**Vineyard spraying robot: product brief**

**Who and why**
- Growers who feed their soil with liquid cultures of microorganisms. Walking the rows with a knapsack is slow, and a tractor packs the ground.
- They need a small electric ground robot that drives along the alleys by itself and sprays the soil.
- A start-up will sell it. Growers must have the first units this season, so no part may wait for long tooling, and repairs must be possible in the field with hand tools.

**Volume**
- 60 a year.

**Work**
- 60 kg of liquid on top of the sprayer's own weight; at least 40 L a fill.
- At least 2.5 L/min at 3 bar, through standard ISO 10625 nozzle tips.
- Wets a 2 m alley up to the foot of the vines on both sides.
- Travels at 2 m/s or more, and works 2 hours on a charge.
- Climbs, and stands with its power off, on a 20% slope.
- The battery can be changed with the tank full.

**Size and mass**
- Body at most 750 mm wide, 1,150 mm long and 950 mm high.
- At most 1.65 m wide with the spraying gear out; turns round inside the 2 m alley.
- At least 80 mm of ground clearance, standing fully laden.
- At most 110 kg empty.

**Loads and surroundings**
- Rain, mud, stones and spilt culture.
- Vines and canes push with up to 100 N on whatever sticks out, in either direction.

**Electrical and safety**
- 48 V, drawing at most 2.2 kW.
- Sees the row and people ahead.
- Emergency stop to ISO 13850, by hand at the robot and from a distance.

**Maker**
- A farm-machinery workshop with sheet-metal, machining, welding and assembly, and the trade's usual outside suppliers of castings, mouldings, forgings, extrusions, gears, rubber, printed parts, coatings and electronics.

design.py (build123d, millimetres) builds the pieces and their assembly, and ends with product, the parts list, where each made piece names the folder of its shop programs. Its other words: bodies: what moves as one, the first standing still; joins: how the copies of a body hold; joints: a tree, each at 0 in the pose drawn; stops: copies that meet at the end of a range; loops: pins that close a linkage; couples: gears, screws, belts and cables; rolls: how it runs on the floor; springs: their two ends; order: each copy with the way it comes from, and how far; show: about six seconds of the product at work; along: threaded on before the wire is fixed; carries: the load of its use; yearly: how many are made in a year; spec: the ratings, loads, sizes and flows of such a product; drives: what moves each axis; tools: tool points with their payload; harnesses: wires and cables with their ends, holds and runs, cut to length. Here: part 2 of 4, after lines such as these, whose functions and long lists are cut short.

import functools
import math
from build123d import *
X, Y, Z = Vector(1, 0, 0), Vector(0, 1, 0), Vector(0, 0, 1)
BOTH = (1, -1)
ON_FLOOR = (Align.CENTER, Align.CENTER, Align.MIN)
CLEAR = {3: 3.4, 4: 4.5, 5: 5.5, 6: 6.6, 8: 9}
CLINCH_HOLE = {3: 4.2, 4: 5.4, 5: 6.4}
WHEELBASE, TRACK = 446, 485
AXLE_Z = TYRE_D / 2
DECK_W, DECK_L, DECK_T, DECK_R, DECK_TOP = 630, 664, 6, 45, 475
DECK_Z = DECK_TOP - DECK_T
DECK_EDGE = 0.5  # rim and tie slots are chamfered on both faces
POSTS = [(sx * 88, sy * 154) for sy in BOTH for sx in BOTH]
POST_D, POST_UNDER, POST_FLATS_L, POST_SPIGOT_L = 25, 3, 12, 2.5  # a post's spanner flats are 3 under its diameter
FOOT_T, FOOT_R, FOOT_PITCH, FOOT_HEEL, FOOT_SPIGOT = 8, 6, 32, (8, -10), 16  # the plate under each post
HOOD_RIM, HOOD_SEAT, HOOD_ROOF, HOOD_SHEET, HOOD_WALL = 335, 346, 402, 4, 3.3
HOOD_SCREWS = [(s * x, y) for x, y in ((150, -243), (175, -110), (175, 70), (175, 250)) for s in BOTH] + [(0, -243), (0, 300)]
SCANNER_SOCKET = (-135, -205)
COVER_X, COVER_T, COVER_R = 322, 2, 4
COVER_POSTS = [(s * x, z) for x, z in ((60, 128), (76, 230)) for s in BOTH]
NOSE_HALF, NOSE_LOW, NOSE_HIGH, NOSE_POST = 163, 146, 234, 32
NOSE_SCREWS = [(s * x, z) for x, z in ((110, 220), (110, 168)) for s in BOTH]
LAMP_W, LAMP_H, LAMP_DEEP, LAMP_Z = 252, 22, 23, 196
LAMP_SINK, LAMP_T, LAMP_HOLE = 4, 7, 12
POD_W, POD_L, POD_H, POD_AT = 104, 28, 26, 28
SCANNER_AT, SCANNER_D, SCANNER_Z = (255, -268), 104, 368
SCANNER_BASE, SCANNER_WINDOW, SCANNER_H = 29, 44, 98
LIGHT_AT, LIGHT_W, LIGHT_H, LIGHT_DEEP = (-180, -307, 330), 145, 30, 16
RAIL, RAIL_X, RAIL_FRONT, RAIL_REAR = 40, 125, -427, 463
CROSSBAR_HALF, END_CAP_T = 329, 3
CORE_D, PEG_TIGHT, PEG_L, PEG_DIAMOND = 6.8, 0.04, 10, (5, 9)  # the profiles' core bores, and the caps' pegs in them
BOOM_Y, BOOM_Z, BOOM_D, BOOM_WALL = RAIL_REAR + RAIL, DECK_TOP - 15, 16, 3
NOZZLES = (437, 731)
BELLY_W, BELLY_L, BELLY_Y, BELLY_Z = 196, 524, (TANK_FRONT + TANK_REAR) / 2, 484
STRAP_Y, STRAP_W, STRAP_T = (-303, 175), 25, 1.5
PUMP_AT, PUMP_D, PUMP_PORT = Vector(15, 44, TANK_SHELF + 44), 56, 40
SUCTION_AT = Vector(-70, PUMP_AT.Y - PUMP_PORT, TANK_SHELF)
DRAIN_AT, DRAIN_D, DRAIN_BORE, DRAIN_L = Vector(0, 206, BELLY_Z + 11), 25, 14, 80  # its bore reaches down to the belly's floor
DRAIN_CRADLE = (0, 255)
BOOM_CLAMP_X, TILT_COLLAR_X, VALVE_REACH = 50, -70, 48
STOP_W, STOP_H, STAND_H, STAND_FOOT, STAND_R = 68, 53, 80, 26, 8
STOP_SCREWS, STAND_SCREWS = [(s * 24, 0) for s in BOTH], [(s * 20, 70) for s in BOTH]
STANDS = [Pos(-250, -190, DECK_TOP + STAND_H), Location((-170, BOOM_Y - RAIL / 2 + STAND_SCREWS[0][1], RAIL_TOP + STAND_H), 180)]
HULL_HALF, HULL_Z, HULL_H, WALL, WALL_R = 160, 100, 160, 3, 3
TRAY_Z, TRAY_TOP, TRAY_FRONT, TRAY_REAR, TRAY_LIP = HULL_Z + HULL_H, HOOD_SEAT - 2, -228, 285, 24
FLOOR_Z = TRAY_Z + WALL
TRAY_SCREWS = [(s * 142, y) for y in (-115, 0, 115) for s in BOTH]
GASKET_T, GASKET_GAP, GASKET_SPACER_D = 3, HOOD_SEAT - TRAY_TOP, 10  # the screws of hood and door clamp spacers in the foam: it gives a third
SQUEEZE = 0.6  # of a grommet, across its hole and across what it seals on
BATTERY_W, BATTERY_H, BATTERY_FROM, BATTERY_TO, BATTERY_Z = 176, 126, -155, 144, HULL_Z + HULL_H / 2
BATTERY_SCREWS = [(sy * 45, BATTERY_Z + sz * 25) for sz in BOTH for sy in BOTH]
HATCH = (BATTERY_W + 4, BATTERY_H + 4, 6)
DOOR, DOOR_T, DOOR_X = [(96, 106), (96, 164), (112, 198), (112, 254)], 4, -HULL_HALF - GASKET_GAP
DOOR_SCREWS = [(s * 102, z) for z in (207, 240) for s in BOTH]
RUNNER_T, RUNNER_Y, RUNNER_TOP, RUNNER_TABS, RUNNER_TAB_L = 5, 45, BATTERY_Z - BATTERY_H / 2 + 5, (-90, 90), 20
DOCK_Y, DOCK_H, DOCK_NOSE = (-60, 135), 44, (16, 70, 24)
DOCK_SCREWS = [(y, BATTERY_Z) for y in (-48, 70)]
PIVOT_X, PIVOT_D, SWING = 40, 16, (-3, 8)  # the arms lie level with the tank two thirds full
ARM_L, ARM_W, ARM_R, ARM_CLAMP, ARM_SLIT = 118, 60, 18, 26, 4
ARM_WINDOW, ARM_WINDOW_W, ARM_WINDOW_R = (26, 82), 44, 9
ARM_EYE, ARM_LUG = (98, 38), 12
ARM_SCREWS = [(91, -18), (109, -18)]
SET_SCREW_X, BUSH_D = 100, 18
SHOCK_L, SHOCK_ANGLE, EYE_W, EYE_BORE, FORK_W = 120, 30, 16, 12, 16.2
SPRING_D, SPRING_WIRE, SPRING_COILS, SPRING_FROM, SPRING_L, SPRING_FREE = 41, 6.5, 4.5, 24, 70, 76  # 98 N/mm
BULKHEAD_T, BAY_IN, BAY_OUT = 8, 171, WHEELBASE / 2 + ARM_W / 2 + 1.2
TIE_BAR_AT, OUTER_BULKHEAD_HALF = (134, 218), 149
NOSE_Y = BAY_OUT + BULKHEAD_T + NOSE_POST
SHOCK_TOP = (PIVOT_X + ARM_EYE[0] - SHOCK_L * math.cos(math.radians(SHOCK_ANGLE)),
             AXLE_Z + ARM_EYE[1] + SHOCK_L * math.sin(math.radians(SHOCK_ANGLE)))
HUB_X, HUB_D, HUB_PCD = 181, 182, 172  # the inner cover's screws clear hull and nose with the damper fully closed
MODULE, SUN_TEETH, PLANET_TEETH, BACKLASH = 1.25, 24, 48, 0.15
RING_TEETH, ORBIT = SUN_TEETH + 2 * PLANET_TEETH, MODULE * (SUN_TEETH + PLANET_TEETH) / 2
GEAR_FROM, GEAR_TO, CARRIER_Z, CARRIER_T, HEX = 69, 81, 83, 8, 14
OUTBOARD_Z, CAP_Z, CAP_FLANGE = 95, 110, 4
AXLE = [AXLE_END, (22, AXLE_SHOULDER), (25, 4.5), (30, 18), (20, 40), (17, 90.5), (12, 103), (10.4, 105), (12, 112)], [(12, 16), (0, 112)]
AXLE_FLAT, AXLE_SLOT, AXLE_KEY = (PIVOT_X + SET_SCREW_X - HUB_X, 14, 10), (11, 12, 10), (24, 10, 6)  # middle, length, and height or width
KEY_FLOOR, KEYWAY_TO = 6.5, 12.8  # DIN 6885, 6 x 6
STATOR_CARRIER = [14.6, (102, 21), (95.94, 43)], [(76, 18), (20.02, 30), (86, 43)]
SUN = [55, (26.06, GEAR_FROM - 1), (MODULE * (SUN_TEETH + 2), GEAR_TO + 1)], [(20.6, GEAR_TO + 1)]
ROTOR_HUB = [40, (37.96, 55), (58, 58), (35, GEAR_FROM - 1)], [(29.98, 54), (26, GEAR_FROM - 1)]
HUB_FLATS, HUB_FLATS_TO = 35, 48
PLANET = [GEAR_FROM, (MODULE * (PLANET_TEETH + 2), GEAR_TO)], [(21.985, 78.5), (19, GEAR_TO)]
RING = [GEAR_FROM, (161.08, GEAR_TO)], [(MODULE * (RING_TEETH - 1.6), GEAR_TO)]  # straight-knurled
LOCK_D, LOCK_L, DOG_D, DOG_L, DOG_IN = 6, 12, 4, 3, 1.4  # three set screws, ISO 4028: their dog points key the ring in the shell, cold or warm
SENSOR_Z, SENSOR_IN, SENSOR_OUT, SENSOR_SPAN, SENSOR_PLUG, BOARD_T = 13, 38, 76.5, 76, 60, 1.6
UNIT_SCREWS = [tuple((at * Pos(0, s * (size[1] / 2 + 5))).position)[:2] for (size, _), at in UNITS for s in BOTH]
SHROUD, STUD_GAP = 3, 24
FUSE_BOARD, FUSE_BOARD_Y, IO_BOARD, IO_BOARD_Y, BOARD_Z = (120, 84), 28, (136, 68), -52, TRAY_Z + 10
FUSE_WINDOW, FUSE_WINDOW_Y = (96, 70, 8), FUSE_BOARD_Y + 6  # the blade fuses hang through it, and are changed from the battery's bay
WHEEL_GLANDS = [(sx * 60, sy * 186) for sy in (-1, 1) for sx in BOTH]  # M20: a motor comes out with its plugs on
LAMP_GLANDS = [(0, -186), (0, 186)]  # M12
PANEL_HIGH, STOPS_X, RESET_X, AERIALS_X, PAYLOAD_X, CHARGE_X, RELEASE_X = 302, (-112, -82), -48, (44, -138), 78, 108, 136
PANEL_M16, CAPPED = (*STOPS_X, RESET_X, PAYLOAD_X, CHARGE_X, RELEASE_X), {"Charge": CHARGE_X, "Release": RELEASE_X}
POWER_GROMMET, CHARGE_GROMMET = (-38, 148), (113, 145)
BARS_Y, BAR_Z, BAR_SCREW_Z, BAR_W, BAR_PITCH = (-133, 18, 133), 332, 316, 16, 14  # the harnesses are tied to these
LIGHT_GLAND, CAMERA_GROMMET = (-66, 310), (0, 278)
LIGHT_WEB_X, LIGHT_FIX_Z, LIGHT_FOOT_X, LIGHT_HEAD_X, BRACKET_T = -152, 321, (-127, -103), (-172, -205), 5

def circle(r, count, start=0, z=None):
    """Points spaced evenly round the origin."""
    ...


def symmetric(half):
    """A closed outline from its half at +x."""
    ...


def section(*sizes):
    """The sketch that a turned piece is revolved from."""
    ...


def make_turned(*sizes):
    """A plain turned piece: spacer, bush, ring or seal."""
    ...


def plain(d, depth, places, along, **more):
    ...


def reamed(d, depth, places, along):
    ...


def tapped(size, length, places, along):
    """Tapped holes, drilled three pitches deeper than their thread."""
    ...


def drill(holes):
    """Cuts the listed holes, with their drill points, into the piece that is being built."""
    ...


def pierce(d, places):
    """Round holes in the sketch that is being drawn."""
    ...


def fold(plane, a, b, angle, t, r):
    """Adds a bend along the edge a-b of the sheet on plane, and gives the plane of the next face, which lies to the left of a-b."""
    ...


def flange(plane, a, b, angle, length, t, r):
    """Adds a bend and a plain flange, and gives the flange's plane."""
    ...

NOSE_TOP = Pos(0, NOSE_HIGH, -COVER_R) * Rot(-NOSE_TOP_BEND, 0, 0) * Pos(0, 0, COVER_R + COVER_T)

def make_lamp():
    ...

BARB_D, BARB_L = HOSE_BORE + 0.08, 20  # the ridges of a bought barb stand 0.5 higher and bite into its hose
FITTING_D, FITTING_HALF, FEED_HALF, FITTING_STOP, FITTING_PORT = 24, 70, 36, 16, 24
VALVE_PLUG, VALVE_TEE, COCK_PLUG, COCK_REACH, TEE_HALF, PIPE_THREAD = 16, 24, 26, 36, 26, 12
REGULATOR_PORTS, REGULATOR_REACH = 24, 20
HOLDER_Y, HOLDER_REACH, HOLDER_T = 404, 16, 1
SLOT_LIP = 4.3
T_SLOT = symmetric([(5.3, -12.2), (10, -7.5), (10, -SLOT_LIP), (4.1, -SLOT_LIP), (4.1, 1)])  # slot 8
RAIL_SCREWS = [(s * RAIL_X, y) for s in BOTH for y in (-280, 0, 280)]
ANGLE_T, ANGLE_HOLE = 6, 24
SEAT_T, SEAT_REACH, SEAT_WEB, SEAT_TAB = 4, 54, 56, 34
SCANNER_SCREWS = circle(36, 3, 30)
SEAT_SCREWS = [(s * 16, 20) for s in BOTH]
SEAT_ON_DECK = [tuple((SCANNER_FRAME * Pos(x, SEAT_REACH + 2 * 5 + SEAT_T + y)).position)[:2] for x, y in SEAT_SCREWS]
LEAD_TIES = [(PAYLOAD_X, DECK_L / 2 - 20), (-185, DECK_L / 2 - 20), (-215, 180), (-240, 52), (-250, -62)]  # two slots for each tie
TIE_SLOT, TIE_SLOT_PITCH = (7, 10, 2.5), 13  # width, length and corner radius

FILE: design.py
TIE_SLOTS = [(x + s * TIE_SLOT_PITCH / 2, y) for x, y in LEAD_TIES for s in BOTH]
STAND_FEET = [stand * Pos(*p, -STAND_H) for stand in STANDS for p in STAND_SCREWS]
DECK_HOLES = [*tapped(5, DECK_T + 2, [(*p, DECK_Z) for p in (*SEAT_ON_DECK, DRAIN_CRADLE)], Z),
              *tapped(6, DECK_T + 2, [foot.position - Z * DECK_T for foot in STAND_FEET[:2]], Z)]


def make_deck():
    with BuildPart() as deck:
        with BuildSketch(Plane.XY.offset(DECK_Z)):
            RectangleRounded(DECK_W, DECK_L, DECK_R)
            pierce(SPIGOT + 0.5, POSTS)
            pierce(CLEAR[6], RAIL_SCREWS)
            with Locations(*TIE_SLOTS):
                RectangleRounded(*TIE_SLOT, mode=Mode.SUBTRACT)
        extrude(amount=DECK_T)
        chamfer([edge for edge in deck.faces().filter_by(Plane.XY).edges() if not edge.is_closed], DECK_EDGE)
        drill(DECK_HOLES)
    return deck.part


def profile(cells):
    """The section of a slotted profile of so many 40 mm cells."""
    with BuildSketch() as sketch:
        RectangleRounded(cells * RAIL, RAIL, 3)
        with GridLocations(RAIL, 0, cells, 1):
            Circle(CORE_D / 2, mode=Mode.SUBTRACT)
            with Locations(*(Location((0, s * RAIL / 2, 0), 90 - 90 * s) for s in BOTH)):
                Polygon(*T_SLOT, align=None, mode=Mode.SUBTRACT)
            with GridLocations(30, 30, 2, 2):
                RectangleRounded(5, 5, 1, mode=Mode.SUBTRACT)
        with Locations(*(Location((s * cells * RAIL / 2, 0, 0), -90 * s) for s in BOTH)):
            Polygon(*T_SLOT, align=None, mode=Mode.SUBTRACT)
        if cells > 1:
            RectangleRounded(22, 18, 6, mode=Mode.SUBTRACT)
    return sketch.sketch


def make_rail():
    with BuildPart() as rail:
        extrude(profile(1), RAIL_REAR - RAIL_FRONT)
    return rail.part


def make_crossbar():
    with BuildPart() as bar:
        extrude(profile(2), 2 * CROSSBAR_HALF)
    return bar.part


def make_end_cap(cells):
    """One round peg locates it. A second is a diamond that grips only across the profile, so the bores' pitch may stray."""
    (along, across), first = PEG_DIAMOND, (1 - cells) * RAIL / 2
    with BuildPart() as cap:
        with BuildSketch():
            RectangleRounded(cells * RAIL, RAIL, 3)
        extrude(amount=END_CAP_T)
        for k in range(cells):
            with BuildSketch(Plane((first + k * RAIL, 0, 0))):
                Circle((CORE_D + PEG_TIGHT) / 2)
                if k:
                    Polygon((along / 2, 0), (0, across / 2), (-along / 2, 0), (0, -across / 2), align=None, mode=Mode.INTERSECT)
            extrude(amount=-PEG_L)
    return cap.part


def make_t_nut():
    """z = 0 is the profile's face."""
    with BuildPart() as nut:
        with BuildSketch(Plane.XZ):
            Polygon(*symmetric([(7, -SLOT_LIP - 5.5), (7, -SLOT_LIP), (3.9, -SLOT_LIP), (3.9, -2)]), align=None)
        extrude(amount=10, both=True)
        Cylinder(3, 30, mode=Mode.SUBTRACT)
    return nut.part


def make_angle():
    with BuildPart() as angle:
        with BuildSketch():
            Polygon((0, 0), (RAIL, 0), (RAIL, ANGLE_T), (ANGLE_T, RAIL), (0, RAIL), align=None)
        extrude(amount=18, both=True)
        with Locations((ANGLE_T, ANGLE_T)):
            Box(RAIL, RAIL, 28, align=(Align.MIN, Align.MIN, Align.CENTER), mode=Mode.SUBTRACT)
        drill([*plain(CLEAR[6], ANGLE_T, [(ANGLE_HOLE, 0, 0)], Y), *plain(CLEAR[6], ANGLE_T, [(0, ANGLE_HOLE, 0)], X)])
    return angle.part


def make_tow_eye():
    with BuildPart() as eye:
        revolve(section([-10, (6, 0), (20, 6)]), Axis.Z)
        with Locations(Plane((0, 0, 18), z_dir=Y)):
            Torus(14, 4)
    return eye.part


def make_stop_stand():
    """A Z whose head lies under the stop box, and whose foot points along y."""
    half, high = STOP_W / 2, STAND_H - 2 * (BRACKET_T + STAND_R)
    with BuildPart() as stand:
        with BuildSketch():
            Rectangle(STOP_W, STOP_W)
            fillet(vertices().group_by(Axis.Y)[0], 6)
            pierce(CLEAR[4], STOP_SCREWS)
        extrude(amount=-BRACKET_T)
        web = flange(Plane.XY.offset(-BRACKET_T), (-half, half), (half, half), -90, high, BRACKET_T, STAND_R)
        flange(web, (-half, high), (half, high), 90, STAND_FOOT, BRACKET_T, STAND_R)
        drill(plain(CLEAR[6], BRACKET_T, [(*p, -STAND_H) for p in STAND_SCREWS], Z))
    return stand.part


def make_scanner_seat():
    """Hangs from the deck; its web stands inboard, outside the scanner's 270 degrees."""
    with BuildPart() as seat:
        with BuildSketch():
            Circle(SCANNER_D / 2)
            Rectangle(SEAT_WEB, SEAT_REACH, align=(Align.CENTER, Align.MIN))
            pierce(CLEAR[4], SCANNER_SCREWS)
        extrude(amount=-SEAT_T)
        high, half = DECK_Z - SCANNER_Z - SEAT_T - 2 * 5, SEAT_WEB / 2
        web = flange(Plane.XY.offset(-SEAT_T), (-half, SEAT_REACH), (half, SEAT_REACH), 90, high, SEAT_T, 5)
        with Locations(flange(web, (-half, high), (half, high), -90, SEAT_TAB, SEAT_T, 5)), Locations(*SEAT_SCREWS):
            Hole(CLEAR[5] / 2, SEAT_T)
    return seat.part


def make_scanner_base():
    with BuildPart() as base:
        revolve(section([0, (SCANNER_D, SCANNER_BASE)], (), 2), Axis.Z)
        with Locations(Plane((0, 0, 14), z_dir=Y - X)):  # cable outlet
            Cylinder(6, SCANNER_D / 2 + 14, align=ON_FLOOR)
        with Locations(*SCANNER_SCREWS):
            Cylinder(2, 8, align=ON_FLOOR, mode=Mode.SUBTRACT)
    return base.part


def make_light_bracket():
    """A Z between the tray's front wall and the work light; the web lies along y."""
    half = (TRAY_FRONT - LIGHT_AT[1]) / 2 - 2 * BRACKET_T
    with BuildPart() as bracket:
        with BuildSketch():
            Rectangle(22, 2 * half)
        extrude(amount=BRACKET_T)
        for s, screws, d, root in ((1, LIGHT_FOOT_X, CLINCH_HOLE[4], 2 * BRACKET_T), (-1, LIGHT_HEAD_X, CLEAR[4], BRACKET_T)):
            out = [abs(x - LIGHT_WEB_X) - root for x in screws]
            tab = flange(Plane.XY, (-11 * s, half * s), (11 * s, half * s), 90 * s, max(out) + 10, BRACKET_T, BRACKET_T)
            with Locations(tab), Locations(*((0, y) for y in out)):
                Hole(d / 2, BRACKET_T)
    return bracket.part


LIGHT_THREADS = [(x - LIGHT_AT[0], LIGHT_FIX_Z - LIGHT_AT[2]) for x in LIGHT_HEAD_X]


def make_work_light():
    with BuildPart() as light:
        with BuildSketch():
            RectangleRounded(LIGHT_W, LIGHT_H, 6)
        extrude(amount=LIGHT_DEEP)
        fillet(light.edges().group_by(Axis.Z)[-1], 3)
        with Locations(*LIGHT_THREADS):
            Cylinder(2, 9, align=ON_FLOOR, mode=Mode.SUBTRACT)
    return light.part


# ---------------------------------------------------------------- chassis

FLAT_HALF = HULL_HALF - WALL - WALL_R
BAY = BAY_OUT - BAY_IN
SPIGOT, PIN_SPIGOT_L = 11, BULKHEAD_T - 1
PIVOT_PIN = [-PIN_SPIGOT_L, (SPIGOT, 0), (22, BAY - ARM_W - 2.4), (PIVOT_D - 0.05, BAY), (SPIGOT, BAY + PIN_SPIGOT_L)]
TIE_BAR = [-PIN_SPIGOT_L, (SPIGOT, 0), (18, BAY), (SPIGOT, BAY + PIN_SPIGOT_L)]
POST_Z = FLOOR_Z + FOOT_T
DECK_POST = [-FOOT_T - POST_SPIGOT_L, (SPIGOT, 0.5 - FOOT_T), (FOOT_SPIGOT, 0), (POST_D, DECK_Z - POST_Z),
             (SPIGOT, DECK_Z - POST_Z + POST_SPIGOT_L)]
COVER_POST, DOOR_POST = ([-POST_SPIGOT_L, (SPIGOT, 0), (20, COVER_X - root)] for root in (HULL_HALF, DOOR_T - DOOR_X))
DAMPER_PIN = [-PIN_SPIGOT_L, (SPIGOT, 0), (18, WHEELBASE / 2 - EYE_W / 2 - 0.3 - BAY_IN), (EYE_BORE - 0.06, BAY + BULKHEAD_T + 1)]
DAMPER_PIN_TAP = tapped(8, 20, [(0, 0, DAMPER_PIN[0])], Z)
SPACER_L = BAY_OUT - WHEELBASE / 2 - EYE_W / 2 - 0.3
DAMPER_SPACER = [0, (18, SPACER_L)], [(EYE_BORE + 0.2, SPACER_L)]
EYE_SLEEVE = [-FORK_W / 2, (EYE_BORE - 0.06, FORK_W / 2)], [(8.1, FORK_W / 2)]  # the bolt clamps it, and the damper's eye turns on it
PINS = [(s * x, z) for x, z in ((PIVOT_X, AXLE_Z), TIE_BAR_AT) for s in BOTH]
DAMPER_PINS = symmetric([SHOCK_TOP])
NOSE_POST_HOLES = tapped(5, BULKHEAD_T + 2, [(*p, BULKHEAD_T) for p in NOSE_SCREWS], -Z)
FOOT_EARS = [(s * FOOT_PITCH / 2, BAY_IN - BULKHEAD_T / 2 - POSTS[0][1]) for s in BOTH]  # over the inner bulkhead
FOOT_SCREWS = [(x + across, y + math.copysign(out, y)) for x, y in POSTS for across, out in FOOT_EARS]
FOOT_HOLES = plain(CLEAR[4], FOOT_T + 1, [(*p, FOOT_T) for p in FOOT_EARS], -Z)
INNER_BULKHEAD_HOLES = tapped(4, 11, [(x, TRAY_Z, BULKHEAD_T / 2) for x, y in FOOT_SCREWS if y > 0], -Y)


def corners(size, inset=5):
    """The four screw holes of a board."""
    return [(sx * (size[0] / 2 - inset), sy * (size[1] / 2 - inset)) for sy in BOTH for sx in BOTH]


BOARD_POSTS = [(x, y + at) for size, at in ((FUSE_BOARD, FUSE_BOARD_Y), (IO_BOARD, IO_BOARD_Y)) for x, y in corners(size)]


def end_taps(outside, far=8):
    """An M8 hole in a post's foot, and one of the size far in its other end."""
    return [*tapped(8, 20, [(0, 0, outside[0])], Z), *tapped(far, 2.5 * far, [(0, 0, outside[-1][1])], -Z)]


def make_post(outside, far=8, flats=False):
    d, top = max(outside[1:])
    with BuildPart() as post:
        revolve(section(outside), Axis.Z)
        drill(end_taps(outside, far))
        if flats:
            with Locations((0, 0, top)), GridLocations(0, d - POST_UNDER + 10, 1, 2):
                Box(d, 10, 2 * POST_FLATS_L, mode=Mode.SUBTRACT)
    return post.part


def make_post_foot():
    """Takes a deck post's bending past the tray's thin floor, into the inner bulkhead."""
    with BuildPart() as foot:
        with BuildSketch():
            Polygon(*symmetric([FOOT_HEEL, FOOT_EARS[0]]), align=None)
            offset(amount=FOOT_R)
            pierce(FOOT_SPIGOT + 0.3, [(0, 0)])
        extrude(amount=FOOT_T)
        drill(FOOT_HOLES)
    return foot.part


def make_hull():
    half, high = BAY_IN + 6, HULL_H - 2 * (WALL + WALL_R)
    with BuildPart() as hull:
        with BuildSketch(Plane.XY.offset(HULL_Z)):
            Rectangle(2 * FLAT_HALF, 2 * half)
            with Locations(*((x, s * RUNNER_Y) for x in RUNNER_TABS for s in BOTH)):
                Rectangle(RUNNER_TAB_L + 0.4, RUNNER_T + 0.4, mode=Mode.SUBTRACT)
        extrude(amount=WALL)
        for s in BOTH:
            side = flange(Plane.XY.offset(HULL_Z), (s * FLAT_HALF, s * half), (s * FLAT_HALF, -s * half), 90, high, WALL, WALL_R)
            flange(side, (-half, high), (half, high), 90, 24, WALL, WALL_R)
        with BuildSketch(Plane.YZ.offset(-HULL_HALF)), Locations((0, BATTERY_Z)):
            RectangleRounded(*HATCH)
        extrude(amount=WALL, mode=Mode.SUBTRACT)
        for s, d, places in ((1, SPIGOT + 0.3, COVER_POSTS), (1, CLEAR[5], DOCK_SCREWS), (-1, CLINCH_HOLE[5], DOOR_SCREWS)):
            drill(plain(d, WALL, [(s * HULL_HALF, y, z) for y, z in places], X * -s))
        drill(plain(CLINCH_HOLE[5], WALL, [(*p, TRAY_Z) for p in TRAY_SCREWS], -Z))
    return hull.part


def make_inner_bulkhead():
    half, low, high = HULL_HALF - WALL - 0.2, HULL_Z + WALL, TRAY_Z - WALL - 0.2
    with BuildPart() as plate:
        with BuildSketch():
            Polygon(*symmetric([(half - 4, low), (half, low + 4), (half, high - 4), (half - 4, high), (half - 29, high), (half - 29, TRAY_Z)]),
                    align=None)
            pierce(SPIGOT + 0.3, PINS + DAMPER_PINS)
        extrude(amount=BULKHEAD_T)
        drill(INNER_BULKHEAD_HOLES)
    return plate.part


def make_outer_bulkhead():
    with BuildPart() as plate:
        with BuildSketch() as plan:
            Polygon(*symmetric([(64, AXLE_Z - 19), (OUTER_BULKHEAD_HALF, 180), (OUTER_BULKHEAD_HALF, 238)]), align=None)
            fillet(plan.vertices(), 12)
            pierce(SPIGOT + 0.3, PINS)
            pierce(EYE_BORE + 0.2, DAMPER_PINS)
            pierce(LAMP_HOLE, [(0, LAMP_Z)])
        extrude(amount=BULKHEAD_T)
        drill(NOSE_POST_HOLES)
    return plate.part


def make_battery_runner():
    """Stands on edge in a groove of the battery; its tabs are plug-welded in the hull's floor."""
    low, mouth = HULL_Z + WALL, 2 - FLAT_HALF
    with BuildPart() as runner:
        with BuildSketch():
            Polygon((mouth, low), (BATTERY_TO, low), (BATTERY_TO, RUNNER_TOP), (mouth + 14, RUNNER_TOP), (mouth, RUNNER_TOP - 6), align=None)
            with Locations(*((x, low) for x in RUNNER_TABS)):
                Rectangle(RUNNER_TAB_L, 4)
        extrude(amount=RUNNER_T)
    return runner.part


def door_outline():
    with BuildSketch() as outline:
        Polygon(*symmetric(DOOR), align=None)
        fillet(outline.vertices(), 6)
    return outline.sketch


def make_battery_door():
    with BuildPart() as door:
        with BuildSketch():
            add(door_outline())
            for d, places in ((CLEAR[5], DOOR_SCREWS), (CLEAR[6], BATTERY_SCREWS), (SPIGOT + 0.3, COVER_POSTS)):
                pierce(d, places)
        extrude(amount=DOOR_T)
    return door.part


def make_door_gasket():
    with BuildPart() as gasket:
        with BuildSketch():
            add(door_outline())
            with Locations((0, BATTERY_Z)):
                RectangleRounded(*HATCH, mode=Mode.SUBTRACT)
            pierce(GASKET_SPACER_D + 0.4, DOOR_SCREWS)
        extrude(amount=GASKET_T)
    return gasket.part


@functools.cache
def make_tray():
    """The upper body: a box with a lip all round, on which the hood seals."""
    bend = WALL + WALL_R
    middle, half, high = (TRAY_FRONT + TRAY_REAR) / 2, (TRAY_REAR - TRAY_FRONT) / 2 - bend, TRAY_TOP - TRAY_Z - 2 * bend
    with BuildPart() as tray:
        with BuildSketch(Plane.XY.offset(TRAY_Z)):
            with Locations((0, middle)):
                Rectangle(2 * FLAT_HALF, 2 * half)
                with GridLocations(2 * FLAT_HALF, 2 * half, 2, 2):  # corner reliefs
                    Rectangle(2 * WALL, 2 * WALL, mode=Mode.SUBTRACT)
            with Locations((0, FUSE_WINDOW_Y)):
                RectangleRounded(*FUSE_WINDOW, mode=Mode.SUBTRACT)
            for d, places in ((CLEAR[5], TRAY_SCREWS), (SPIGOT + 0.3, POSTS), (20.3, WHEEL_GLANDS), (12.3, LAMP_GLANDS), (22, [POWER_GROMMET]),
                              (12, [CHARGE_GROMMET]), (CLEAR[4], FOOT_SCREWS), (CLINCH_HOLE[4], UNIT_SCREWS), (CLINCH_HOLE[3], BOARD_POSTS)):
                pierce(d, places)
        extrude(amount=WALL)
        for turn, (wide, reach) in zip((0, 90, 180, 270), [(FLAT_HALF, half), (half, FLAT_HALF)] * 2):
            floor, root, edge = Plane(Location((0, middle, TRAY_Z), turn)), wide - WALL, wide + WALL_R - 0.3
            wall = fold(floor, (-root, reach), (root, reach), 90, WALL, WALL_R)
            with BuildSketch(wall):
                Polygon(*symmetric([(root, 0), (root, 2), (edge, 2), (edge, high)]), align=None)
            extrude(amount=WALL)
            with BuildSketch(fold(wall, (-edge, high), (edge, high), -90, WALL, WALL_R)):  # the lips meet in a mitre
                lip = TRAY_LIP - WALL_R
                Polygon(*symmetric([(edge, 0), (edge, 2), (edge + bend + 2, 2), (edge + lip, lip - bend), (edge + lip - bend, lip)]), align=None)
            extrude(amount=WALL)
        drill(plain(CLINCH_HOLE[5], WALL, [(*p, TRAY_TOP) for p in HOOD_SCREWS], -Z))
        drill(plain(CLEAR[4], 2 * HULL_HALF, [(-HULL_HALF, y, BAR_SCREW_Z) for y in BARS_Y], X))
        for d, places in ((22.5, (0,)), (16.3, PANEL_M16), (6.5, AERIALS_X)):
            drill(plain(d, WALL, [(x, TRAY_REAR, PANEL_HIGH) for x in places], -Y))
        for d, places in ((12.3, [LIGHT_GLAND]), (10, [CAMERA_GROMMET]), (CLEAR[4], [(x, LIGHT_FIX_Z) for x in LIGHT_FOOT_X])):
            drill(plain(d, WALL, [(x, TRAY_FRONT, z) for x, z in places], Y))
    return tray.part


TRAY_CORNERS = [Location((x, y, TRAY_Z), 90 * k) for k, (x, y) in enumerate(
    ((HULL_HALF, TRAY_REAR), (-HULL_HALF, TRAY_REAR), (-HULL_HALF, TRAY_FRONT), (HULL_HALF, TRAY_FRONT)))]


def make_corner_seal():
    """The bead of sealant that closes a corner of the tray: the lower relief, the seam and the upper relief."""
    bend, high = WALL + WALL_R, TRAY_TOP - TRAY_Z
    with BuildPart() as bead:
        for inside, outside, low, top in ((-bend - WALL, 0, 0, bend + 2), (-bend, 0, 0, high), (-bend, WALL_R + 2, high - bend, high)):
            with Locations((inside, inside, low)):
                Box(outside - inside, outside - inside, top - low, align=Align.MIN)
        add(TRAY_CORNERS[0].inverse() * make_tray(), mode=Mode.SUBTRACT)
    return bead.part


def make_lacing_bar():
    """Spans the tray; a cable tie goes round each bridge between two slots."""
    half = FLAT_HALF - WALL
    with BuildPart() as bar:
        with BuildSketch(Plane.XY.offset(BAR_Z - WALL)):
            Rectangle(2 * half, BAR_W)
            with GridLocations(BAR_PITCH, 0, 20, 1):
                RectangleRounded(8, 7, 2, mode=Mode.SUBTRACT)
        extrude(amount=WALL)
        for s in BOTH:
            flange(Plane.XY.offset(BAR_Z - WALL), (s * half, s * BAR_W / 2), (s * half, -s * BAR_W / 2), -90, 18, WALL, WALL_R)
        drill(plain(CLINCH_HOLE[4], 2 * HULL_HALF, [(-HULL_HALF, 0, BAR_SCREW_Z)], X))
    return bar.part


def make_hood_gasket():
    with BuildPart() as gasket:
        with BuildSketch():
            with Locations((0, (TRAY_FRONT + TRAY_REAR) / 2)):
                RectangleRounded(2 * (HULL_HALF + TRAY_LIP), TRAY_REAR - TRAY_FRONT + 2 * TRAY_LIP, 22)
                RectangleRounded(2 * (HULL_HALF + WALL_R), TRAY_REAR - TRAY_FRONT + 2 * WALL_R, 10, mode=Mode.SUBTRACT)
            pierce(GASKET_SPACER_D + 0.4, HOOD_SCREWS)
        extrude(amount=GASKET_T)
    return gasket.part


# ---------------------------------------------------------------- suspension

ARM_SINK, EYE_SINK = 14, 10  # the counterbores of the clamp screws and the damper bolt


def arm_side():
    """The swing arm seen along its pivot."""
    (x, z), foot = ARM_EYE, ARM_WINDOW[1]
    with BuildSketch() as side:
        Polygon((0, -ARM_R), (foot - 26, -ARM_R), (foot - 4, -ARM_CLAMP), (ARM_L, -ARM_CLAMP), (ARM_L, ARM_R), (x + ARM_LUG, z + ARM_LUG),
                (x - ARM_LUG, z + ARM_LUG), (x - ARM_LUG, ARM_R), (0, ARM_R), align=None)
        fillet(side.vertices().group_by(Axis.Y)[-1], ARM_LUG)
        fillet([v for v in side.vertices() if (round(v.X), round(v.Y)) in ((x - ARM_LUG, ARM_R), (foot - 26, -ARM_R))], 11)
        Circle(ARM_R)
    return side.sketch


def make_arm():
    with BuildPart() as arm:
        extrude(Plane.XZ * arm_side(), ARM_W / 2, both=True)
        with BuildSketch():  # the cable's window, and the clamp's slit
            with Locations((sum(ARM_WINDOW) / 2, 0)):
                RectangleRounded(ARM_WINDOW[1] - ARM_WINDOW[0], ARM_WINDOW_W, ARM_WINDOW_R)
        extrude(amount=ARM_W, both=True, mode=Mode.SUBTRACT)
        with Locations((SET_SCREW_X, 0, -ARM_CLAMP)):
            Box(ARM_W, ARM_SLIT, ARM_CLAMP, align=ON_FLOOR, mode=Mode.SUBTRACT)
        with Locations((SET_SCREW_X, 0, ARM_R)):  # the damper's fork
            Box(ARM_W, FORK_W, ARM_W, align=ON_FLOOR, mode=Mode.SUBTRACT)
            Hole(4, 12)
        with Locations(Plane.YZ.offset(ARM_WINDOW[1] - 1)):
            Cylinder(AXLE[0][1][0] / 2 + 0.01, ARM_W, align=ON_FLOOR, mode=Mode.SUBTRACT)
        with BuildSketch(Plane.XZ):
            Circle(BUSH_D / 2)
            with Locations(ARM_EYE):
                Circle(4)
            with Locations(*ARM_SCREWS):
                Circle(3)
        extrude(amount=ARM_W, both=True, mode=Mode.SUBTRACT)
        with Locations(Plane.XZ.offset(ARM_W / 2)):
            with Locations(*ARM_SCREWS):
                CounterBoreHole(CLEAR[6] / 2, 5.5, ARM_SINK, ARM_W / 2)
            with Locations(ARM_EYE):
                CounterBoreHole(4.1, 7, EYE_SINK, ARM_W / 2)
    return arm.part


SHOCK_ENDS = [Vector(*ARM_EYE).rotate(Axis.Z, angle) + Vector(PIVOT_X, AXLE_Z) - Vector(*SHOCK_TOP) for angle in SWING]  # from eye to eye
SHOCK_OUT, SHOCK_IN = (line.length - SHOCK_L for line in SHOCK_ENDS)
SHOCK_SWING = [SHOCK_ANGLE - line.get_angle(X) for line in SHOCK_ENDS]
PISTON, SHOCK_D, SHOCK_THREAD, SHOCK_END, SPRING_TO = (44, 52), 27, (16, 40), 72, SPRING_FROM + SPRING_L
# The seat is a closed ring with a spigot in the spring. The spring goes on over the upper eye, and the collar is screwed down on it.
SPRING_SEAT = ([SPRING_TO - 3, (SPRING_D - 2 * SPRING_WIRE - 0.6, SPRING_TO), (SPRING_D + 2, SPRING_TO + 3), (20, SPRING_TO + 6)],
               [(10, SPRING_TO + 3), (EYE_W - 1, SPRING_TO + 6)])
SPRING_COLLAR = [SPRING_FROM - 7, (SPRING_D + 2, SPRING_FROM)], [(SHOCK_D, SPRING_FROM)]
BUMP_RUBBER = [SPRING_TO - 10.5, (22, SPRING_TO - 3)], [(10, SPRING_TO - 3)], 1.5  # it meets the body at twice the laden weight
REBOUND_RUBBER = [PISTON[1], (17, PISTON[1] + 4)], [(10, PISTON[1] + 4)]


def shock_eye(z):
    """Adds an eye to the damper's body or rod."""
    with Locations(Plane((0, 0, z), z_dir=Y)):
        add(make_turned([-EYE_W / 2, (22, EYE_W / 2)], (), 1.5))
        Cylinder(EYE_BORE / 2, EYE_W, mode=Mode.SUBTRACT)


def make_shock_body():
    """z runs from the upper eye down the damper. Rubber ends the travel both ways: the piston never meets metal."""
    with BuildPart() as body:
        bore = [(0, PISTON[0] + SHOCK_IN - 4), (18.1, PISTON[1] + 4 + SHOCK_OUT), (10.1, SHOCK_END)]
        revolve(section([6.5, (EYE_W - 1, SHOCK_THREAD[0]), (SHOCK_D, SHOCK_THREAD[1]), (25, SHOCK_END)], bore, 0), Axis.Z)
        shock_eye(0)
    return body.part


def make_shock_rod():
    with BuildPart() as rod:
        revolve(section([PISTON[0], (18, PISTON[1]), (10, SPRING_TO + 3), (EYE_W - 1, SHOCK_L - 6.5)], (), 0), Axis.Z)
        shock_eye(SHOCK_L)
    return rod.part


# ---------------------------------------------------------------- hub motor

COVER_SCREWS, LID_SCREWS, WHEEL_SCREWS = circle(HUB_PCD / 2, 6), circle(HUB_PCD / 2, 3, 30), circle(HUB_PCD / 2, 6)
BRAKE_SCREWS, ROTOR_SCREWS, PLANETS = circle(30, 3, 270), circle(24, 4, 45), circle(ORBIT, 3)
BRAKE_LEAD, SENSOR_SCREWS = circle(33, 1, 116)[0], [circle(44, 1, 90 + s * 26)[0] for s in BOTH]
CAP_SCREWS, JACKING_HOLES, RING_MIDDLE = circle(22, 4, 45), circle(HUB_PCD / 2, 3, 90), (GEAR_FROM + GEAR_TO) / 2
RING_LOCKS = [Vector(*p) for p in circle(1, 3, 90)]  # each lies behind a tooth
RING_POCKETS = [hole for out in RING_LOCKS for hole in plain(DOG_D + 0.2, DOG_IN, [out * RING[0][1][0] / 2 + Z * RING_MIDDLE], -out)]
SHELL_HOLES = [*tapped(4, 10, [(*p, 4) for p in COVER_SCREWS], Z), *tapped(4, 10, [(*p, 93) for p in LID_SCREWS], -Z),
               *tapped(5, 13, [(*p, 93) for p in WHEEL_SCREWS], -Z),
               *(hole for out in RING_LOCKS for hole in tapped(LOCK_D, LOCK_L + 1, [out * HUB_D / 2 + Z * RING_MIDDLE], -out))]
INNER_COVER_HOLES = plain(CLEAR[4], 5, [(*p, 0) for p in COVER_SCREWS], Z)
OUTER_COVER_HOLES = [*plain(CLEAR[4], 5, [(*p, 97) for p in LID_SCREWS], -Z), *plain(CLEAR[5], 5, [(*p, 97) for p in WHEEL_SCREWS], -Z),
                     *tapped(4, 6, [(*p, 97) for p in JACKING_HOLES], -Z), *tapped(4, 10, [(*p, CAP_Z) for p in CAP_SCREWS], -Z)]
HUB_CAP_HOLES = plain(CLEAR[4], CAP_FLANGE + 1, [(*p, CAP_Z + CAP_FLANGE) for p in CAP_SCREWS], -Z)
RIM_HOLES = [*plain(8, 6, [(*p, 102) for p in LID_SCREWS], -Z), *plain(CLEAR[5], 6, [(*p, 102) for p in WHEEL_SCREWS], -Z)]
STATOR_CARRIER_HOLES = [*plain(CLEAR[4], 13, [(*p, 18) for p in BRAKE_SCREWS], Z), *plain(7, 13, [(*BRAKE_LEAD, 18)], Z),
                        *tapped(3, 6, [(*p, 14.6) for p in SENSOR_SCREWS], Z)]
ROTOR_HUB_HOLES = plain(CLEAR[4], 4, [(*p, 58) for p in ROTOR_SCREWS], -Z)
ROTOR_DISC_HOLES = [*tapped(4, 8, [(*p, 55) for p in ROTOR_SCREWS], -Z), *plain(24, 7, circle(49, 8, z=55), -Z)]
CARRIER_HOLES = reamed(8, CARRIER_T + 2, [(*p, CARRIER_Z) for p in PLANETS], Z)


def flanks(teeth, root, tip, thin, first=0):
    """Five points up and five down each tooth of a 20 degree involute gear."""
    pitch, slant = MODULE * teeth / 2, math.radians(20)
    base = pitch * math.cos(slant)
    start = max(base, root)
    radii = [start + (tip - start) * k / 4 for k in range(5)]
    involute = lambda a: math.tan(a) - a
    side = [(r, (math.pi * MODULE / 2 - thin) / (2 * pitch) + involute(slant) - involute(math.acos(base / r))) for r in radii]
    if root < base:
        side = [(root, side[0][1] + 0.2 / root), *side[:1], *side[2:]]
    for k in range(teeth):
        for s in (-1, 1):
            yield [(r * math.cos(a := 2 * math.pi * (k + first) / teeth + s * half), r * math.sin(a)) for r, half in side[::-s]]


def gear(*sizes):
    sides = list(flanks(*sizes))
    with BuildSketch() as sketch:
        edges = [Edge.make_spline([Vector(*p) for p in side]) for side in sides]
        edges += [Edge.make_line(a[-1], b[0]) for a, b in zip(sides, sides[1:] + sides[:1])]
        add(Face(Wire(edges)))
    return sketch.sketch

def spur(teeth):
    """An outer gear, its tips left long: the turned blank tops them."""
    return gear(teeth, MODULE * (teeth / 2 - 1.25), MODULE * (teeth / 2 + 1.1), BACKLASH)


RING_GAPS = (RING_TEETH, MODULE * (RING_TEETH / 2 - 1), MODULE * (RING_TEETH / 2 + 1.25), -BACKLASH, 0.5)


def make_axle():
    with BuildPart() as axle:
        revolve(section(*AXLE), Axis.Z)
        with BuildSketch(Plane.XY.offset(CARRIER_Z - 0.5)):
            Circle(12)
            RegularPolygon(HEX / 2 - 0.02, 6, major_radius=False, mode=Mode.SUBTRACT)
        extrude(amount=CARRIER_T, mode=Mode.SUBTRACT)
        with Locations((0, AXLE_FLAT[2], AXLE_FLAT[0])):  # for the set screw
            Box(30, 10, AXLE_FLAT[1], align=(Align.CENTER, Align.MIN, Align.CENTER), mode=Mode.SUBTRACT)
        for (z, length, wide), floor in ((AXLE_SLOT, 0), (AXLE_KEY, KEY_FLOOR)):  # the wires' way into the bore, and the keyseat
            with BuildSketch(Plane((0, floor, z), x_dir=Z, z_dir=Y)):
                SlotOverall(length, wide)
            extrude(amount=20, mode=Mode.SUBTRACT)
    return axle.part


def make_key():
    with BuildPart() as key:
        with BuildSketch(Plane((0, KEY_FLOOR, AXLE_KEY[0]), x_dir=Z, z_dir=Y)):
            SlotOverall(*AXLE_KEY[1:])
        extrude(amount=AXLE_KEY[2])
    return key.part


def make_stator_carrier():
    with BuildPart() as carrier:
        revolve(section(*STATOR_CARRIER), Axis.Z)
        Box(AXLE_KEY[2], KEYWAY_TO, 40, align=(Align.CENTER, Align.MIN, Align.MIN), mode=Mode.SUBTRACT)
        drill(STATOR_CARRIER_HOLES)
    return carrier.part


def make_stator():
    """Frameless, 18 slots, each tooth with its coil."""
    with BuildPart() as stator:
        revolve(section([21, (132, 43)], [(96, 43)], 0), Axis.Z)
        with Locations((0, 0, 32)):
            with PolarLocations(65, 18, 10):
                Box(22, 2.5, 22, mode=Mode.SUBTRACT)
            with PolarLocations(58, 18):
                Box(10, 15, 30)
    return stator.part


def make_rotor():
    """Frameless: a steel ring with 20 magnets."""
    with BuildPart() as rotor:
        revolve(section([19, (139, 43)], [(133.2, 43)], 0), Axis.Z)
        with PolarLocations(68, 20):
            Box(6, 3, 100, mode=Mode.SUBTRACT)
        revolve(section([19, (146, 53)], [(139, 53)], 0), Axis.Z)
    return rotor.part


def make_brake():
    with BuildPart() as brake:
        revolve(section([30, (83, 48)], [(26, 39), (42, 41.8), (72, 46.2), (42, 48)], 0), Axis.Z)
        with Locations(*((*p, 30) for p in BRAKE_SCREWS)):
            Cylinder(2, 10, align=ON_FLOOR, mode=Mode.SUBTRACT)
    return brake.part


def make_brake_disc():
    with BuildPart() as disc:
        with BuildSketch(Plane.XY.offset(42)):
            Circle(35)
        extrude(amount=4)
        with BuildSketch():
            Circle(19.05)
            Rectangle(50, HUB_FLATS + 0.1, mode=Mode.INTERSECT)
        extrude(amount=50, mode=Mode.SUBTRACT)
    return disc.part


def make_sun():
    with BuildPart() as sun:
        revolve(section(*SUN), Axis.Z)
        with BuildSketch(Plane.XY.offset(GEAR_FROM - 2)):
            Circle(25)
            add(spur(SUN_TEETH), mode=Mode.SUBTRACT)
        extrude(amount=20, mode=Mode.SUBTRACT)
    return sun.part


def make_rotor_hub():
    with BuildPart() as hub:
        revolve(section(*ROTOR_HUB), Axis.Z)
        with GridLocations(0, HUB_FLATS + 10, 1, 2):  # these drive the brake disc
            Box(40, 10, HUB_FLATS_TO, align=ON_FLOOR, mode=Mode.SUBTRACT)
        drill(ROTOR_HUB_HOLES)
    return hub.part


def make_planet():
    with BuildPart() as planet:
        revolve(section(*PLANET), Axis.Z)
        extrude(spur(PLANET_TEETH), 100, dir=Z, mode=Mode.INTERSECT)
    return planet.part


def make_ring_gear():
    with BuildPart() as ring:
        revolve(section(*RING), Axis.Z)
        extrude(gear(*RING_GAPS), 100, dir=Z, mode=Mode.SUBTRACT)
        drill(RING_POCKETS)
    return ring.part


def make_planet_carrier():
    with BuildPart() as carrier:
        with BuildSketch(Plane.XY.offset(CARRIER_Z)):
            RegularPolygon(ORBIT, 3)
            offset(amount=12)
            RegularPolygon(HEX / 2, 6, major_radius=False, mode=Mode.SUBTRACT)
        extrude(amount=CARRIER_T)
        drill(CARRIER_HOLES)
    return carrier.part


def make_drilled(sizes, holes):
    """A turned piece with its screw holes: shell, covers, hub cap, rotor disc, rim and damper pin."""
    with BuildPart() as piece:
        revolve(section(*sizes), Axis.Z)
        drill(holes)
    return piece.part


# ---------------------------------------------------------------- electrics


def make_sensor_board():
    with BuildPart() as board:
        with BuildSketch() as plan:
            Circle(SENSOR_OUT)
            Circle(SENSOR_IN, mode=Mode.SUBTRACT)
            Polygon((0, 0), *(circle(120, 1, 90 - s * SENSOR_SPAN / 2)[0] for s in BOTH), align=None, mode=Mode.INTERSECT)
            fillet(plan.vertices(), 2)
            pierce(3.2, SENSOR_SCREWS)
        extrude(amount=BOARD_T)
    return board.part


def make_board(size):
    with BuildPart() as board:
        with BuildSketch():
            RectangleRounded(*size, 3)
            pierce(3.2, corners(size))
        extrude(amount=BOARD_T)
    return board.part


def make_unit(size, sockets, fins=False, studs=False):
    """A cased unit with two screw ears, and its keyed sockets on top."""
    wide, long, high = size
    with BuildPart() as unit:
        with BuildSketch():
            RectangleRounded(wide, long, 3)
        extrude(amount=high)
        with BuildSketch():
            RectangleRounded(18, long + 20, 3)
            pierce(CLEAR[4], [(0, s * (long / 2 + 5)) for s in BOTH])
        extrude(amount=3)
        if fins:
            with Locations((0, 0, 4)), GridLocations(wide, 8, 2, long // 8 - 1):
                Box(10, 4, high, align=ON_FLOOR, mode=Mode.SUBTRACT)
        if studs:
            with Locations((0, 0, high)), GridLocations(STUD_GAP, 0, 2, 1):
                Cylinder(6, 3, align=ON_FLOOR)
                Cylinder(3, 12, align=ON_FLOOR)
        for x, y, w, l in sockets.values():
            with Locations((x, y, high)):
                Box(w + 2, l + 2, 2 * SHROUD)
                Box(w, l, 2 * SHROUD, mode=Mode.SUBTRACT)
    return unit.part


def make_battery():
    """Four bosses take the door's screws, two grooves ride on the runners, and the socket in its far end mates with the dock."""
    with BuildPart() as battery:
        with BuildSketch(Plane.YZ.offset(BATTERY_FROM)):
            with Locations((0, BATTERY_Z)):
                RectangleRounded(BATTERY_W, BATTERY_H, 6)
        extrude(amount=BATTERY_TO - BATTERY_FROM)
        chamfer(battery.edges().group_by(Axis.X)[-1], 3)
        with Locations((0, 0, RUNNER_TOP - 5)), GridLocations(0, 2 * RUNNER_Y, 1, 2):
            Box(2 * HULL_HALF, RUNNER_T + 1, 10, mode=Mode.SUBTRACT)
        with Locations((BATTERY_TO, 0, BATTERY_Z)):
            Box(2 * DOCK_NOSE[0], DOCK_NOSE[1] + 0.6, DOCK_NOSE[2] + 0.6, mode=Mode.SUBTRACT)
        with Locations(Plane.YZ.offset(DOOR_X)), Locations(*BATTERY_SCREWS):
            Cylinder(9, BATTERY_FROM - DOOR_X, align=ON_FLOOR)
            Cylinder(3, 10, align=ON_FLOOR, mode=Mode.SUBTRACT)
    return battery.part


def make_battery_dock():
    """The fixed half of a drawer connector; its nose floats, and leads the contacts in."""
    with BuildPart() as dock:
        with Locations((BATTERY_TO + 1, 0, BATTERY_Z)):
            Box(*DOCK_NOSE, align=(Align.MAX, Align.CENTER, Align.CENTER))
        chamfer(dock.edges().group_by(Axis.X)[0], 3)
        with BuildSketch(Plane.YZ.offset(BATTERY_TO + 1)), Locations((sum(DOCK_Y) / 2, BATTERY_Z)):
            RectangleRounded(DOCK_Y[1] - DOCK_Y[0], DOCK_H, 4)
        extrude(amount=HULL_HALF - WALL - BATTERY_TO - 1)
        with Locations(Plane.YZ.offset(HULL_HALF - WALL)), Locations(*DOCK_SCREWS):
            Hole(2.5, 10)
    return dock.part


def make_stop_box():
    """Its cable gland points along y."""
    with BuildPart() as box:
        with BuildSketch():
            RectangleRounded(STOP_W, STOP_W, 6)
        extrude(amount=STOP_H)
        fillet(box.edges().group_by(Axis.Z)[-1], 3)
        with Locations(Plane((0, STOP_W / 2, 16), z_dir=Y)):
            Cylinder(8, 18, align=ON_FLOOR)
        with Locations(*STOP_SCREWS):
            Cylinder(2, 9, align=ON_FLOOR, mode=Mode.SUBTRACT)
    return box.part


def make_stop_button():
    with BuildPart() as button:
        revolve(section([STOP_H, (30, STOP_H + 8), (20, STOP_H + 16), (40, STOP_H + 30)], (), 0), Axis.Z)
        fillet(button.edges().sort_by(Axis.Z)[-1], 8)
    return button.part


def make_isolator():
    with BuildPart() as isolator:
        revolve(section([-26, (44, -WALL), (22, 9), (16, 12)]), Axis.Z)
        with Locations((0, 0, 12)):
            Box(6, 19, 14, align=ON_FLOOR)
        with Locations(Plane((0, 0, -26), x_dir=X, z_dir=-Z)), GridLocations(STUD_GAP, 0, 2, 1):
            Cylinder(6, 5, align=ON_FLOOR)
            Cylinder(3, 14, align=ON_FLOOR)
    return isolator.part


# ---------------------------------------------------------------- standard parts

HEADS = {"ISO4762": {4: (7, 4, 3), 5: (8.5, 5, 4), 6: (10, 6, 5), 8: (13, 8, 6)},
         "ISO7380": {3: (5.7, 1.65, 2), 4: (7.6, 2.2, 2.5), 5: (9.5, 2.75, 3), 6: (10.5, 3.3, 4), 8: (14, 4.4, 5)},
         "TAPPING": {3.5: (7, 2.6, 2.5)}}


@functools.cache
def make_screw(kind, d, length):
    across, high, key = HEADS[kind][d]
    with BuildPart() as screw:
        with BuildSketch(Plane.XZ):
            with BuildLine():
                cap = kind == "ISO4762"
                top, rim = (across / 2 - d / 12 if cap else 0.62 * key, high), (across / 2, high * (0.9 if cap else 0.15))
                Polyline(top, (0, high), (0, -length), (0.38 * d, -length), (d / 2, 0.12 * d - length), (d / 2, 0), (across / 2, 0), rim)
                RadiusArc(top, rim, 0.6 * across)
            make_face()
        revolve(axis=Axis.Z)
        with BuildSketch(Plane.XY.offset(high)):
            RegularPolygon(key / 2, 6, major_radius=False)
        extrude(amount=-0.55 * high, mode=Mode.SUBTRACT)
    return screw.part


def make_set_screw(d, length, dog=False):
    with BuildPart() as screw:
        revolve(section([-length, (DOG_D, DOG_L - length), (d, 0)], (), 0.1) if dog else section([-length, (d, 0)], (), 0.6), Axis.Z)
        with BuildSketch():
            RegularPolygon(d / 4, 6, major_radius=False)
        extrude(amount=-3.9, mode=Mode.SUBTRACT)
    return screw.part


@functools.cache
def make_nut(d, flats, high):
    with BuildPart() as nut:
        with BuildSketch():
            RegularPolygon(flats / 2, 6, major_radius=False)
            Circle(d / 2, mode=Mode.SUBTRACT)
        extrude(amount=high)
    return nut.part


def make_washer(bore, outside, t):
    return make_turned([0, (outside, t)], [(bore, t)], 0)


def make_bearing(bore, middle, outside, wide):
    """The inner and the outer ring."""
    return make_turned([0, (middle, wide)], [(bore, wide)], 0.3), make_turned([0, (outside, wide)], [(middle + 0.6, wide)], 0.3)


def make_e_clip():
    with BuildPart() as clip:
        with BuildSketch():
            Circle(6)
            Circle(3, mode=Mode.SUBTRACT)
            Rectangle(8, 5.2, align=(Align.MIN, Align.CENTER), mode=Mode.SUBTRACT)
        extrude(amount=0.7)
    return clip.part


def make_o_ring(bore, cord):
    with BuildPart() as ring:
        Torus((bore + cord) / 2, cord / 2)
    return ring.part


def make_gland(d, flats, high, cable):
    with BuildPart() as gland:
        revolve(section([-8, (d, 5.5), (flats + 1.8, high)], (), 1), Axis.Z)
        with BuildSketch():
            RegularPolygon(flats / 2, 6, major_radius=False)
        extrude(amount=3.5)
        Cylinder(cable / 2, 2 * high, mode=Mode.SUBTRACT)
    return gland.part


def make_grommet(hole, wall, bore):
    return make_turned([-2, (hole + 3, 0), (hole + SQUEEZE, wall), (hole + 3, wall + 2)], [(bore, wall + 2)])


def make_nose_post():
    with BuildPart() as post:
        with BuildSketch():
            RegularPolygon(4, 6, major_radius=False)
        extrude(amount=-NOSE_POST)
        with Locations((0, 0, -NOSE_POST)):
            Cylinder(2.5, 2 * BULKHEAD_T)
        Hole(2.5, 12)
    return post.part


# ---------------------------------------------------------------- places


def on(at, up, across=None):
    """The place of a piece whose z points along up."""
    return Plane(at, x_dir=across, z_dir=up).location


def point(frame, *at):
    return (frame * Pos(*at)).position


def way(frame, *along):
    return point(frame, *along) - frame.position


def each(frames, places, z=0, turned=False):
    """The same places in each of several frames."""
    return [frame * Pos(*p, z) * Rot(180 * turned, 0, 0) for frame in frames for p in places]


WORLD = [Location()]
ENDS = (-1, 1)
CORNERS = {"front left": (1, -1), "front right": (-1, -1), "rear left": (1, 1), "rear right": (-1, 1)}
STATIONS = [Location((0, sy * WHEELBASE / 2, 0), 90 - 90 * sx) for sx, sy in CORNERS.values()]
ARMS = [at * Pos(PIVOT_X, 0, AXLE_Z) for at in STATIONS]
HUBS = [at * on((HUB_X, 0, AXLE_Z), X, Y) for at in STATIONS]
SHOCKS = [at * Pos(SHOCK_TOP[0], 0, SHOCK_TOP[1]) * Rot(0, 90 + SHOCK_ANGLE, 0) for at in STATIONS]
SIDES = [on((s * COVER_X, 0, 0), X * s, Y * s) for s in BOTH]
NOSES = [on((0, s * NOSE_Y, 0), Y * s, X * -s) for s in ENDS]
BAYS = [on((0, s * BAY_IN, 0), Y * s, X * -s) for s in ENDS]
POD = Pos((NOSES[0] * NOSE_TOP * Pos(0, POD_AT)).position)
LIGHT = on(LIGHT_AT, -Y, X)
ANGLES = [Location((s * (RAIL_X - RAIL / 2), RAIL_REAR, DECK_TOP + RAIL / 2), turn) for s, turn in ((1, 180), (-1, 270))]
ANGLE_FEET = [at * foot for at in ANGLES for foot in (on((ANGLE_HOLE, 0, 0), Y, Z), on((0, ANGLE_HOLE, 0), X, Z))]
TANK_STOPS = [Location((sx * (RAIL_X - RAIL / 2), BELLY_Y + sy * (BELLY_L / 2 + 0.5), DECK_TOP + RAIL / 2), turn)
              for (sx, sy), turn in zip(CORNERS.values(), (180, 270, 90, 0))]  # slid up to the tank's belly
STOP_FEET = [on(at.position + Y * sy * ANGLE_HOLE, X * -sx, Z) for at, (sx, sy) in zip(TANK_STOPS, CORNERS.values())]
STRAP_FEET = [on((s * (RAIL_X + RAIL / 2), y, DECK_TOP + RAIL / 2), X * s, Z) for s in BOTH for y in STRAP_Y]
CLAMP_FEET = [on((s * BOOM_CLAMP_X, BOOM_Y + sy * RAIL / 2, DECK_TOP), -Z, Y) for s in BOTH for sy in BOTH]
BAR_ENDS = [on((s * HULL_HALF, y, BAR_SCREW_Z), X * s) for s in BOTH for y in BARS_Y]
BOOM = Pos(0, BOOM_Y, BOOM_Z)
NOZZLES_AT = [BOOM * Pos(s * x, 0, -FITTING_PORT) for x in NOZZLES for s in BOTH]
WINGS = [BOOM * on((0, 0, 0), X * s) for s in BOTH]
VALVE = BOOM * on((0, FITTING_PORT, 0), Y, -Z)
DRAIN_TEE = on(DRAIN_AT + Y * (DRAIN_L - PIPE_THREAD + TEE_HALF), Y, -X)
COCK, REGULATOR = Location(DRAIN_TEE.position + Y * (TEE_HALF + COCK_REACH), 180), Pos(DRAIN_TEE.position + Z * FITTING_PORT)
TOW_EYES = [on((s * RAIL_X, BOOM_Y + RAIL, DECK_TOP + RAIL / 2), Y, Z) for s in BOTH]  # for a bridle, in line with the rails
HOSE_HOLDER = on((RAIL_X + RAIL / 2, HOLDER_Y, DECK_TOP + RAIL / 2), X, Z)
LEFT_WALL, DOOR_AT = on((HULL_HALF, 0, 0), X, Y), on((DOOR_X, 0, 0), -X, -Y)
POST_ENDS = each(WORLD, POSTS, TRAY_Z, True) + each(WORLD, POSTS, DECK_TOP) + each([LEFT_WALL], COVER_POSTS, -WALL, True) + each([DOOR_AT], COVER_POSTS, 0, True)
SUCTION_HOSE, SUCTION_HOSE_L, BUCKLE_Z = on(PUMP_AT + (-8, -PUMP_PORT, 0), -X, -Y), PUMP_AT.X - SUCTION_AT.X - 16, 640
HOSE_ENDS = [on(PUMP_AT + (8, PUMP_PORT, 0), X, Y), *(VALVE * on((s * 8, VALVE_TEE, VALVE_REACH), X * s, -Z) for s in BOTH),
             REGULATOR * on((-REGULATOR_REACH, 0, REGULATOR_PORTS), -X, Z)]  # each pair is one hose with the length laid between them
HOSE_CLIPS = [*(SUCTION_HOSE * Pos(0, 0, z) for z in (SUCTION_HOSE_L - BARB_L / 2, BARB_L / 2)), *each(HOSE_ENDS, [(0, 0)], BARB_L / 2)]


def in_bay(place, y=0):
    """For each corner: a place between the bulkheads, z along the pins."""
    return [on((sx * place[0], sy * (BAY_IN + y), place[1]), Y * sy) for sx, sy in CORNERS.values()]


def rear_panel(x):
    return on((x, TRAY_REAR, PANEL_HIGH), Y, X)


def front_wall(x, z):
    return on((x, TRAY_FRONT, z), -Y, X)


GLANDS_AT = [*each(WORLD, WHEEL_GLANDS + LAMP_GLANDS, TRAY_Z, True), front_wall(*LIGHT_GLAND)]
HOOD_SOCKET = Pos(*SCANNER_SOCKET, HOOD_SEAT + HOOD_WALL)
BEHIND = Pos(0, 0, -WALL) * Rot(180, 0, 0)

if __name__ == "__main__":
    cap_screw, button_screw = functools.partial(make_screw, "ISO4762"), functools.partial(make_screw, "ISO7380")
    clinch_m4, clinch_m5 = make_turned([-0.9, (5.4, 0), (7.9, 2)], [(4, 2)], 0), make_turned([-0.9, (6.4, 0), (8.7, 2)], [(5, 2)], 0)
    washer, washer_m6, spacer, t_nut = make_washer(8.4, 16, 1.6), make_washer(6.4, 12, 1.6), make_washer(5.3, GASKET_SPACER_D, GASKET_GAP), make_t_nut()
    b6005, b6201 = make_bearing(25, 32, 47, 12), make_bearing(12, 18.4, 32, 10)
    b6903, b608 = make_bearing(17, 21.2, 30, 7), make_bearing(8, 12.5, 22, 7)
    socket, lamp = make_turned([-14, (16, 0), (20, 4), (12, 15)], [(0, 6), (8.2, 15)]), make_lamp()
    aerial = make_turned([-12, (6.35, 0), (10, 12), (8, 60)])

    def copies(piece, places):
        return [place * piece for place in places]

    assembly = Compound(children=[
        Location() * make_hull(),  # Hull
        *copies(make_inner_bulkhead(), each(BAYS, [(0, 0)], -BULKHEAD_T)),  # Inner bulkhead
        *copies(make_outer_bulkhead(), each(BAYS, [(0, 0)], BAY)),  # Outer bulkhead
        *copies(make_battery_runner(), [on((0, s * RUNNER_Y + RUNNER_T / 2, 0), -Y, X) for s in BOTH]),  # Battery runner
        *copies(clinch_m5, each([DOOR_AT], DOOR_SCREWS, -GASKET_GAP - WALL, True)),  # Door nut
        *copies(clinch_m5, each(WORLD, TRAY_SCREWS, TRAY_Z - WALL, True)),  # Tray nut
        *copies(make_post(PIVOT_PIN), in_bay((PIVOT_X, AXLE_Z))),  # Pivot pin
        *copies(make_post(TIE_BAR), in_bay(TIE_BAR_AT)),  # Tie bar
        *copies(washer, each(BAYS, PINS, -BULKHEAD_T, True) + each(BAYS, PINS, BAY + BULKHEAD_T)),  # Bulkhead washer
        *copies(button_screw(8, 20), each(BAYS, PINS, -BULKHEAD_T - 1.6, True) + each(BAYS, PINS, BAY + BULKHEAD_T + 1.6)),  # Bulkhead screw
        *copies(make_drilled([DAMPER_PIN], DAMPER_PIN_TAP), in_bay(SHOCK_TOP)),  # Damper pin
        *copies(washer, each(BAYS, DAMPER_PINS, -BULKHEAD_T, True)),  # Damper pin washer
        *copies(button_screw(8, 20), each(BAYS, DAMPER_PINS, -BULKHEAD_T - 1.6, True)),  # Damper pin screw
        DOOR_AT * make_battery_door(),  # Battery door
        DOOR_AT * Pos(0, 0, -GASKET_T) * make_door_gasket(),  # Door gasket
        *copies(spacer, each([DOOR_AT], DOOR_SCREWS, -GASKET_GAP)),  # Door spacer
        *copies(button_screw(5, 12), each([DOOR_AT], DOOR_SCREWS, DOOR_T)),  # Door screw
        Location() * make_battery(),  # Battery
        *copies(button_screw(6, 12), each([DOOR_AT], BATTERY_SCREWS, DOOR_T)),  # Battery screw
        Location() * make_battery_dock(),  # Battery dock
        *copies(button_screw(5, 12), each([LEFT_WALL], DOCK_SCREWS)),  # Dock screw
        *copies(make_arm(), ARMS),  # Swing arm
        *copies(make_turned([-17, (BUSH_D + 0.06, 0), (24, 1)], [(PIVOT_D + 0.03, 1)], 0.3), [at * on(Y * s * ARM_W / 2, Y * s) for at in ARMS for s in BOTH]),  # Pivot bush
        *copies(cap_screw(6, 40), [at * on((x, ARM_SINK - ARM_W / 2, z), -Y) for at in ARMS for x, z in ARM_SCREWS]),  # Axle clamp screw
        *copies(make_set_screw(8, 8), each(ARMS, [(SET_SCREW_X, 0)], AXLE_FLAT[2] + 8)),  # Axle set screw
        *copies(make_shock_body(), SHOCKS),  # Damper body
        *copies(make_shock_rod(), SHOCKS),  # Damper rod
        *copies(make_turned(*EYE_SLEEVE), [at * on(Z * SHOCK_L, Y) for at in SHOCKS]),  # Eye sleeve
        *copies(make_turned(*SPRING_SEAT), SHOCKS),  # Spring seat
        *copies(make_turned(*SPRING_COLLAR), SHOCKS),  # Spring collar
        *copies(make_turned(*BUMP_RUBBER), SHOCKS),  # Bump rubber
        *copies(make_turned(*REBOUND_RUBBER), SHOCKS),  # Rebound rubber
        *copies(make_turned([0, (SPRING_D, SPRING_L)], [(SPRING_D - 2 * SPRING_WIRE, SPRING_L)], 0), each(SHOCKS, [(0, 0)], SPRING_FROM)),  # Spring
        *copies(cap_screw(8, 50), [at * on((ARM_EYE[0], EYE_SINK - ARM_W / 2, ARM_EYE[1]), -Y) for at in ARMS]),  # Damper bolt
        *copies(make_turned(*DAMPER_SPACER), in_bay(SHOCK_TOP, BAY - SPACER_L)),  # Damper spacer
        *copies(make_axle(), HUBS),  # Axle
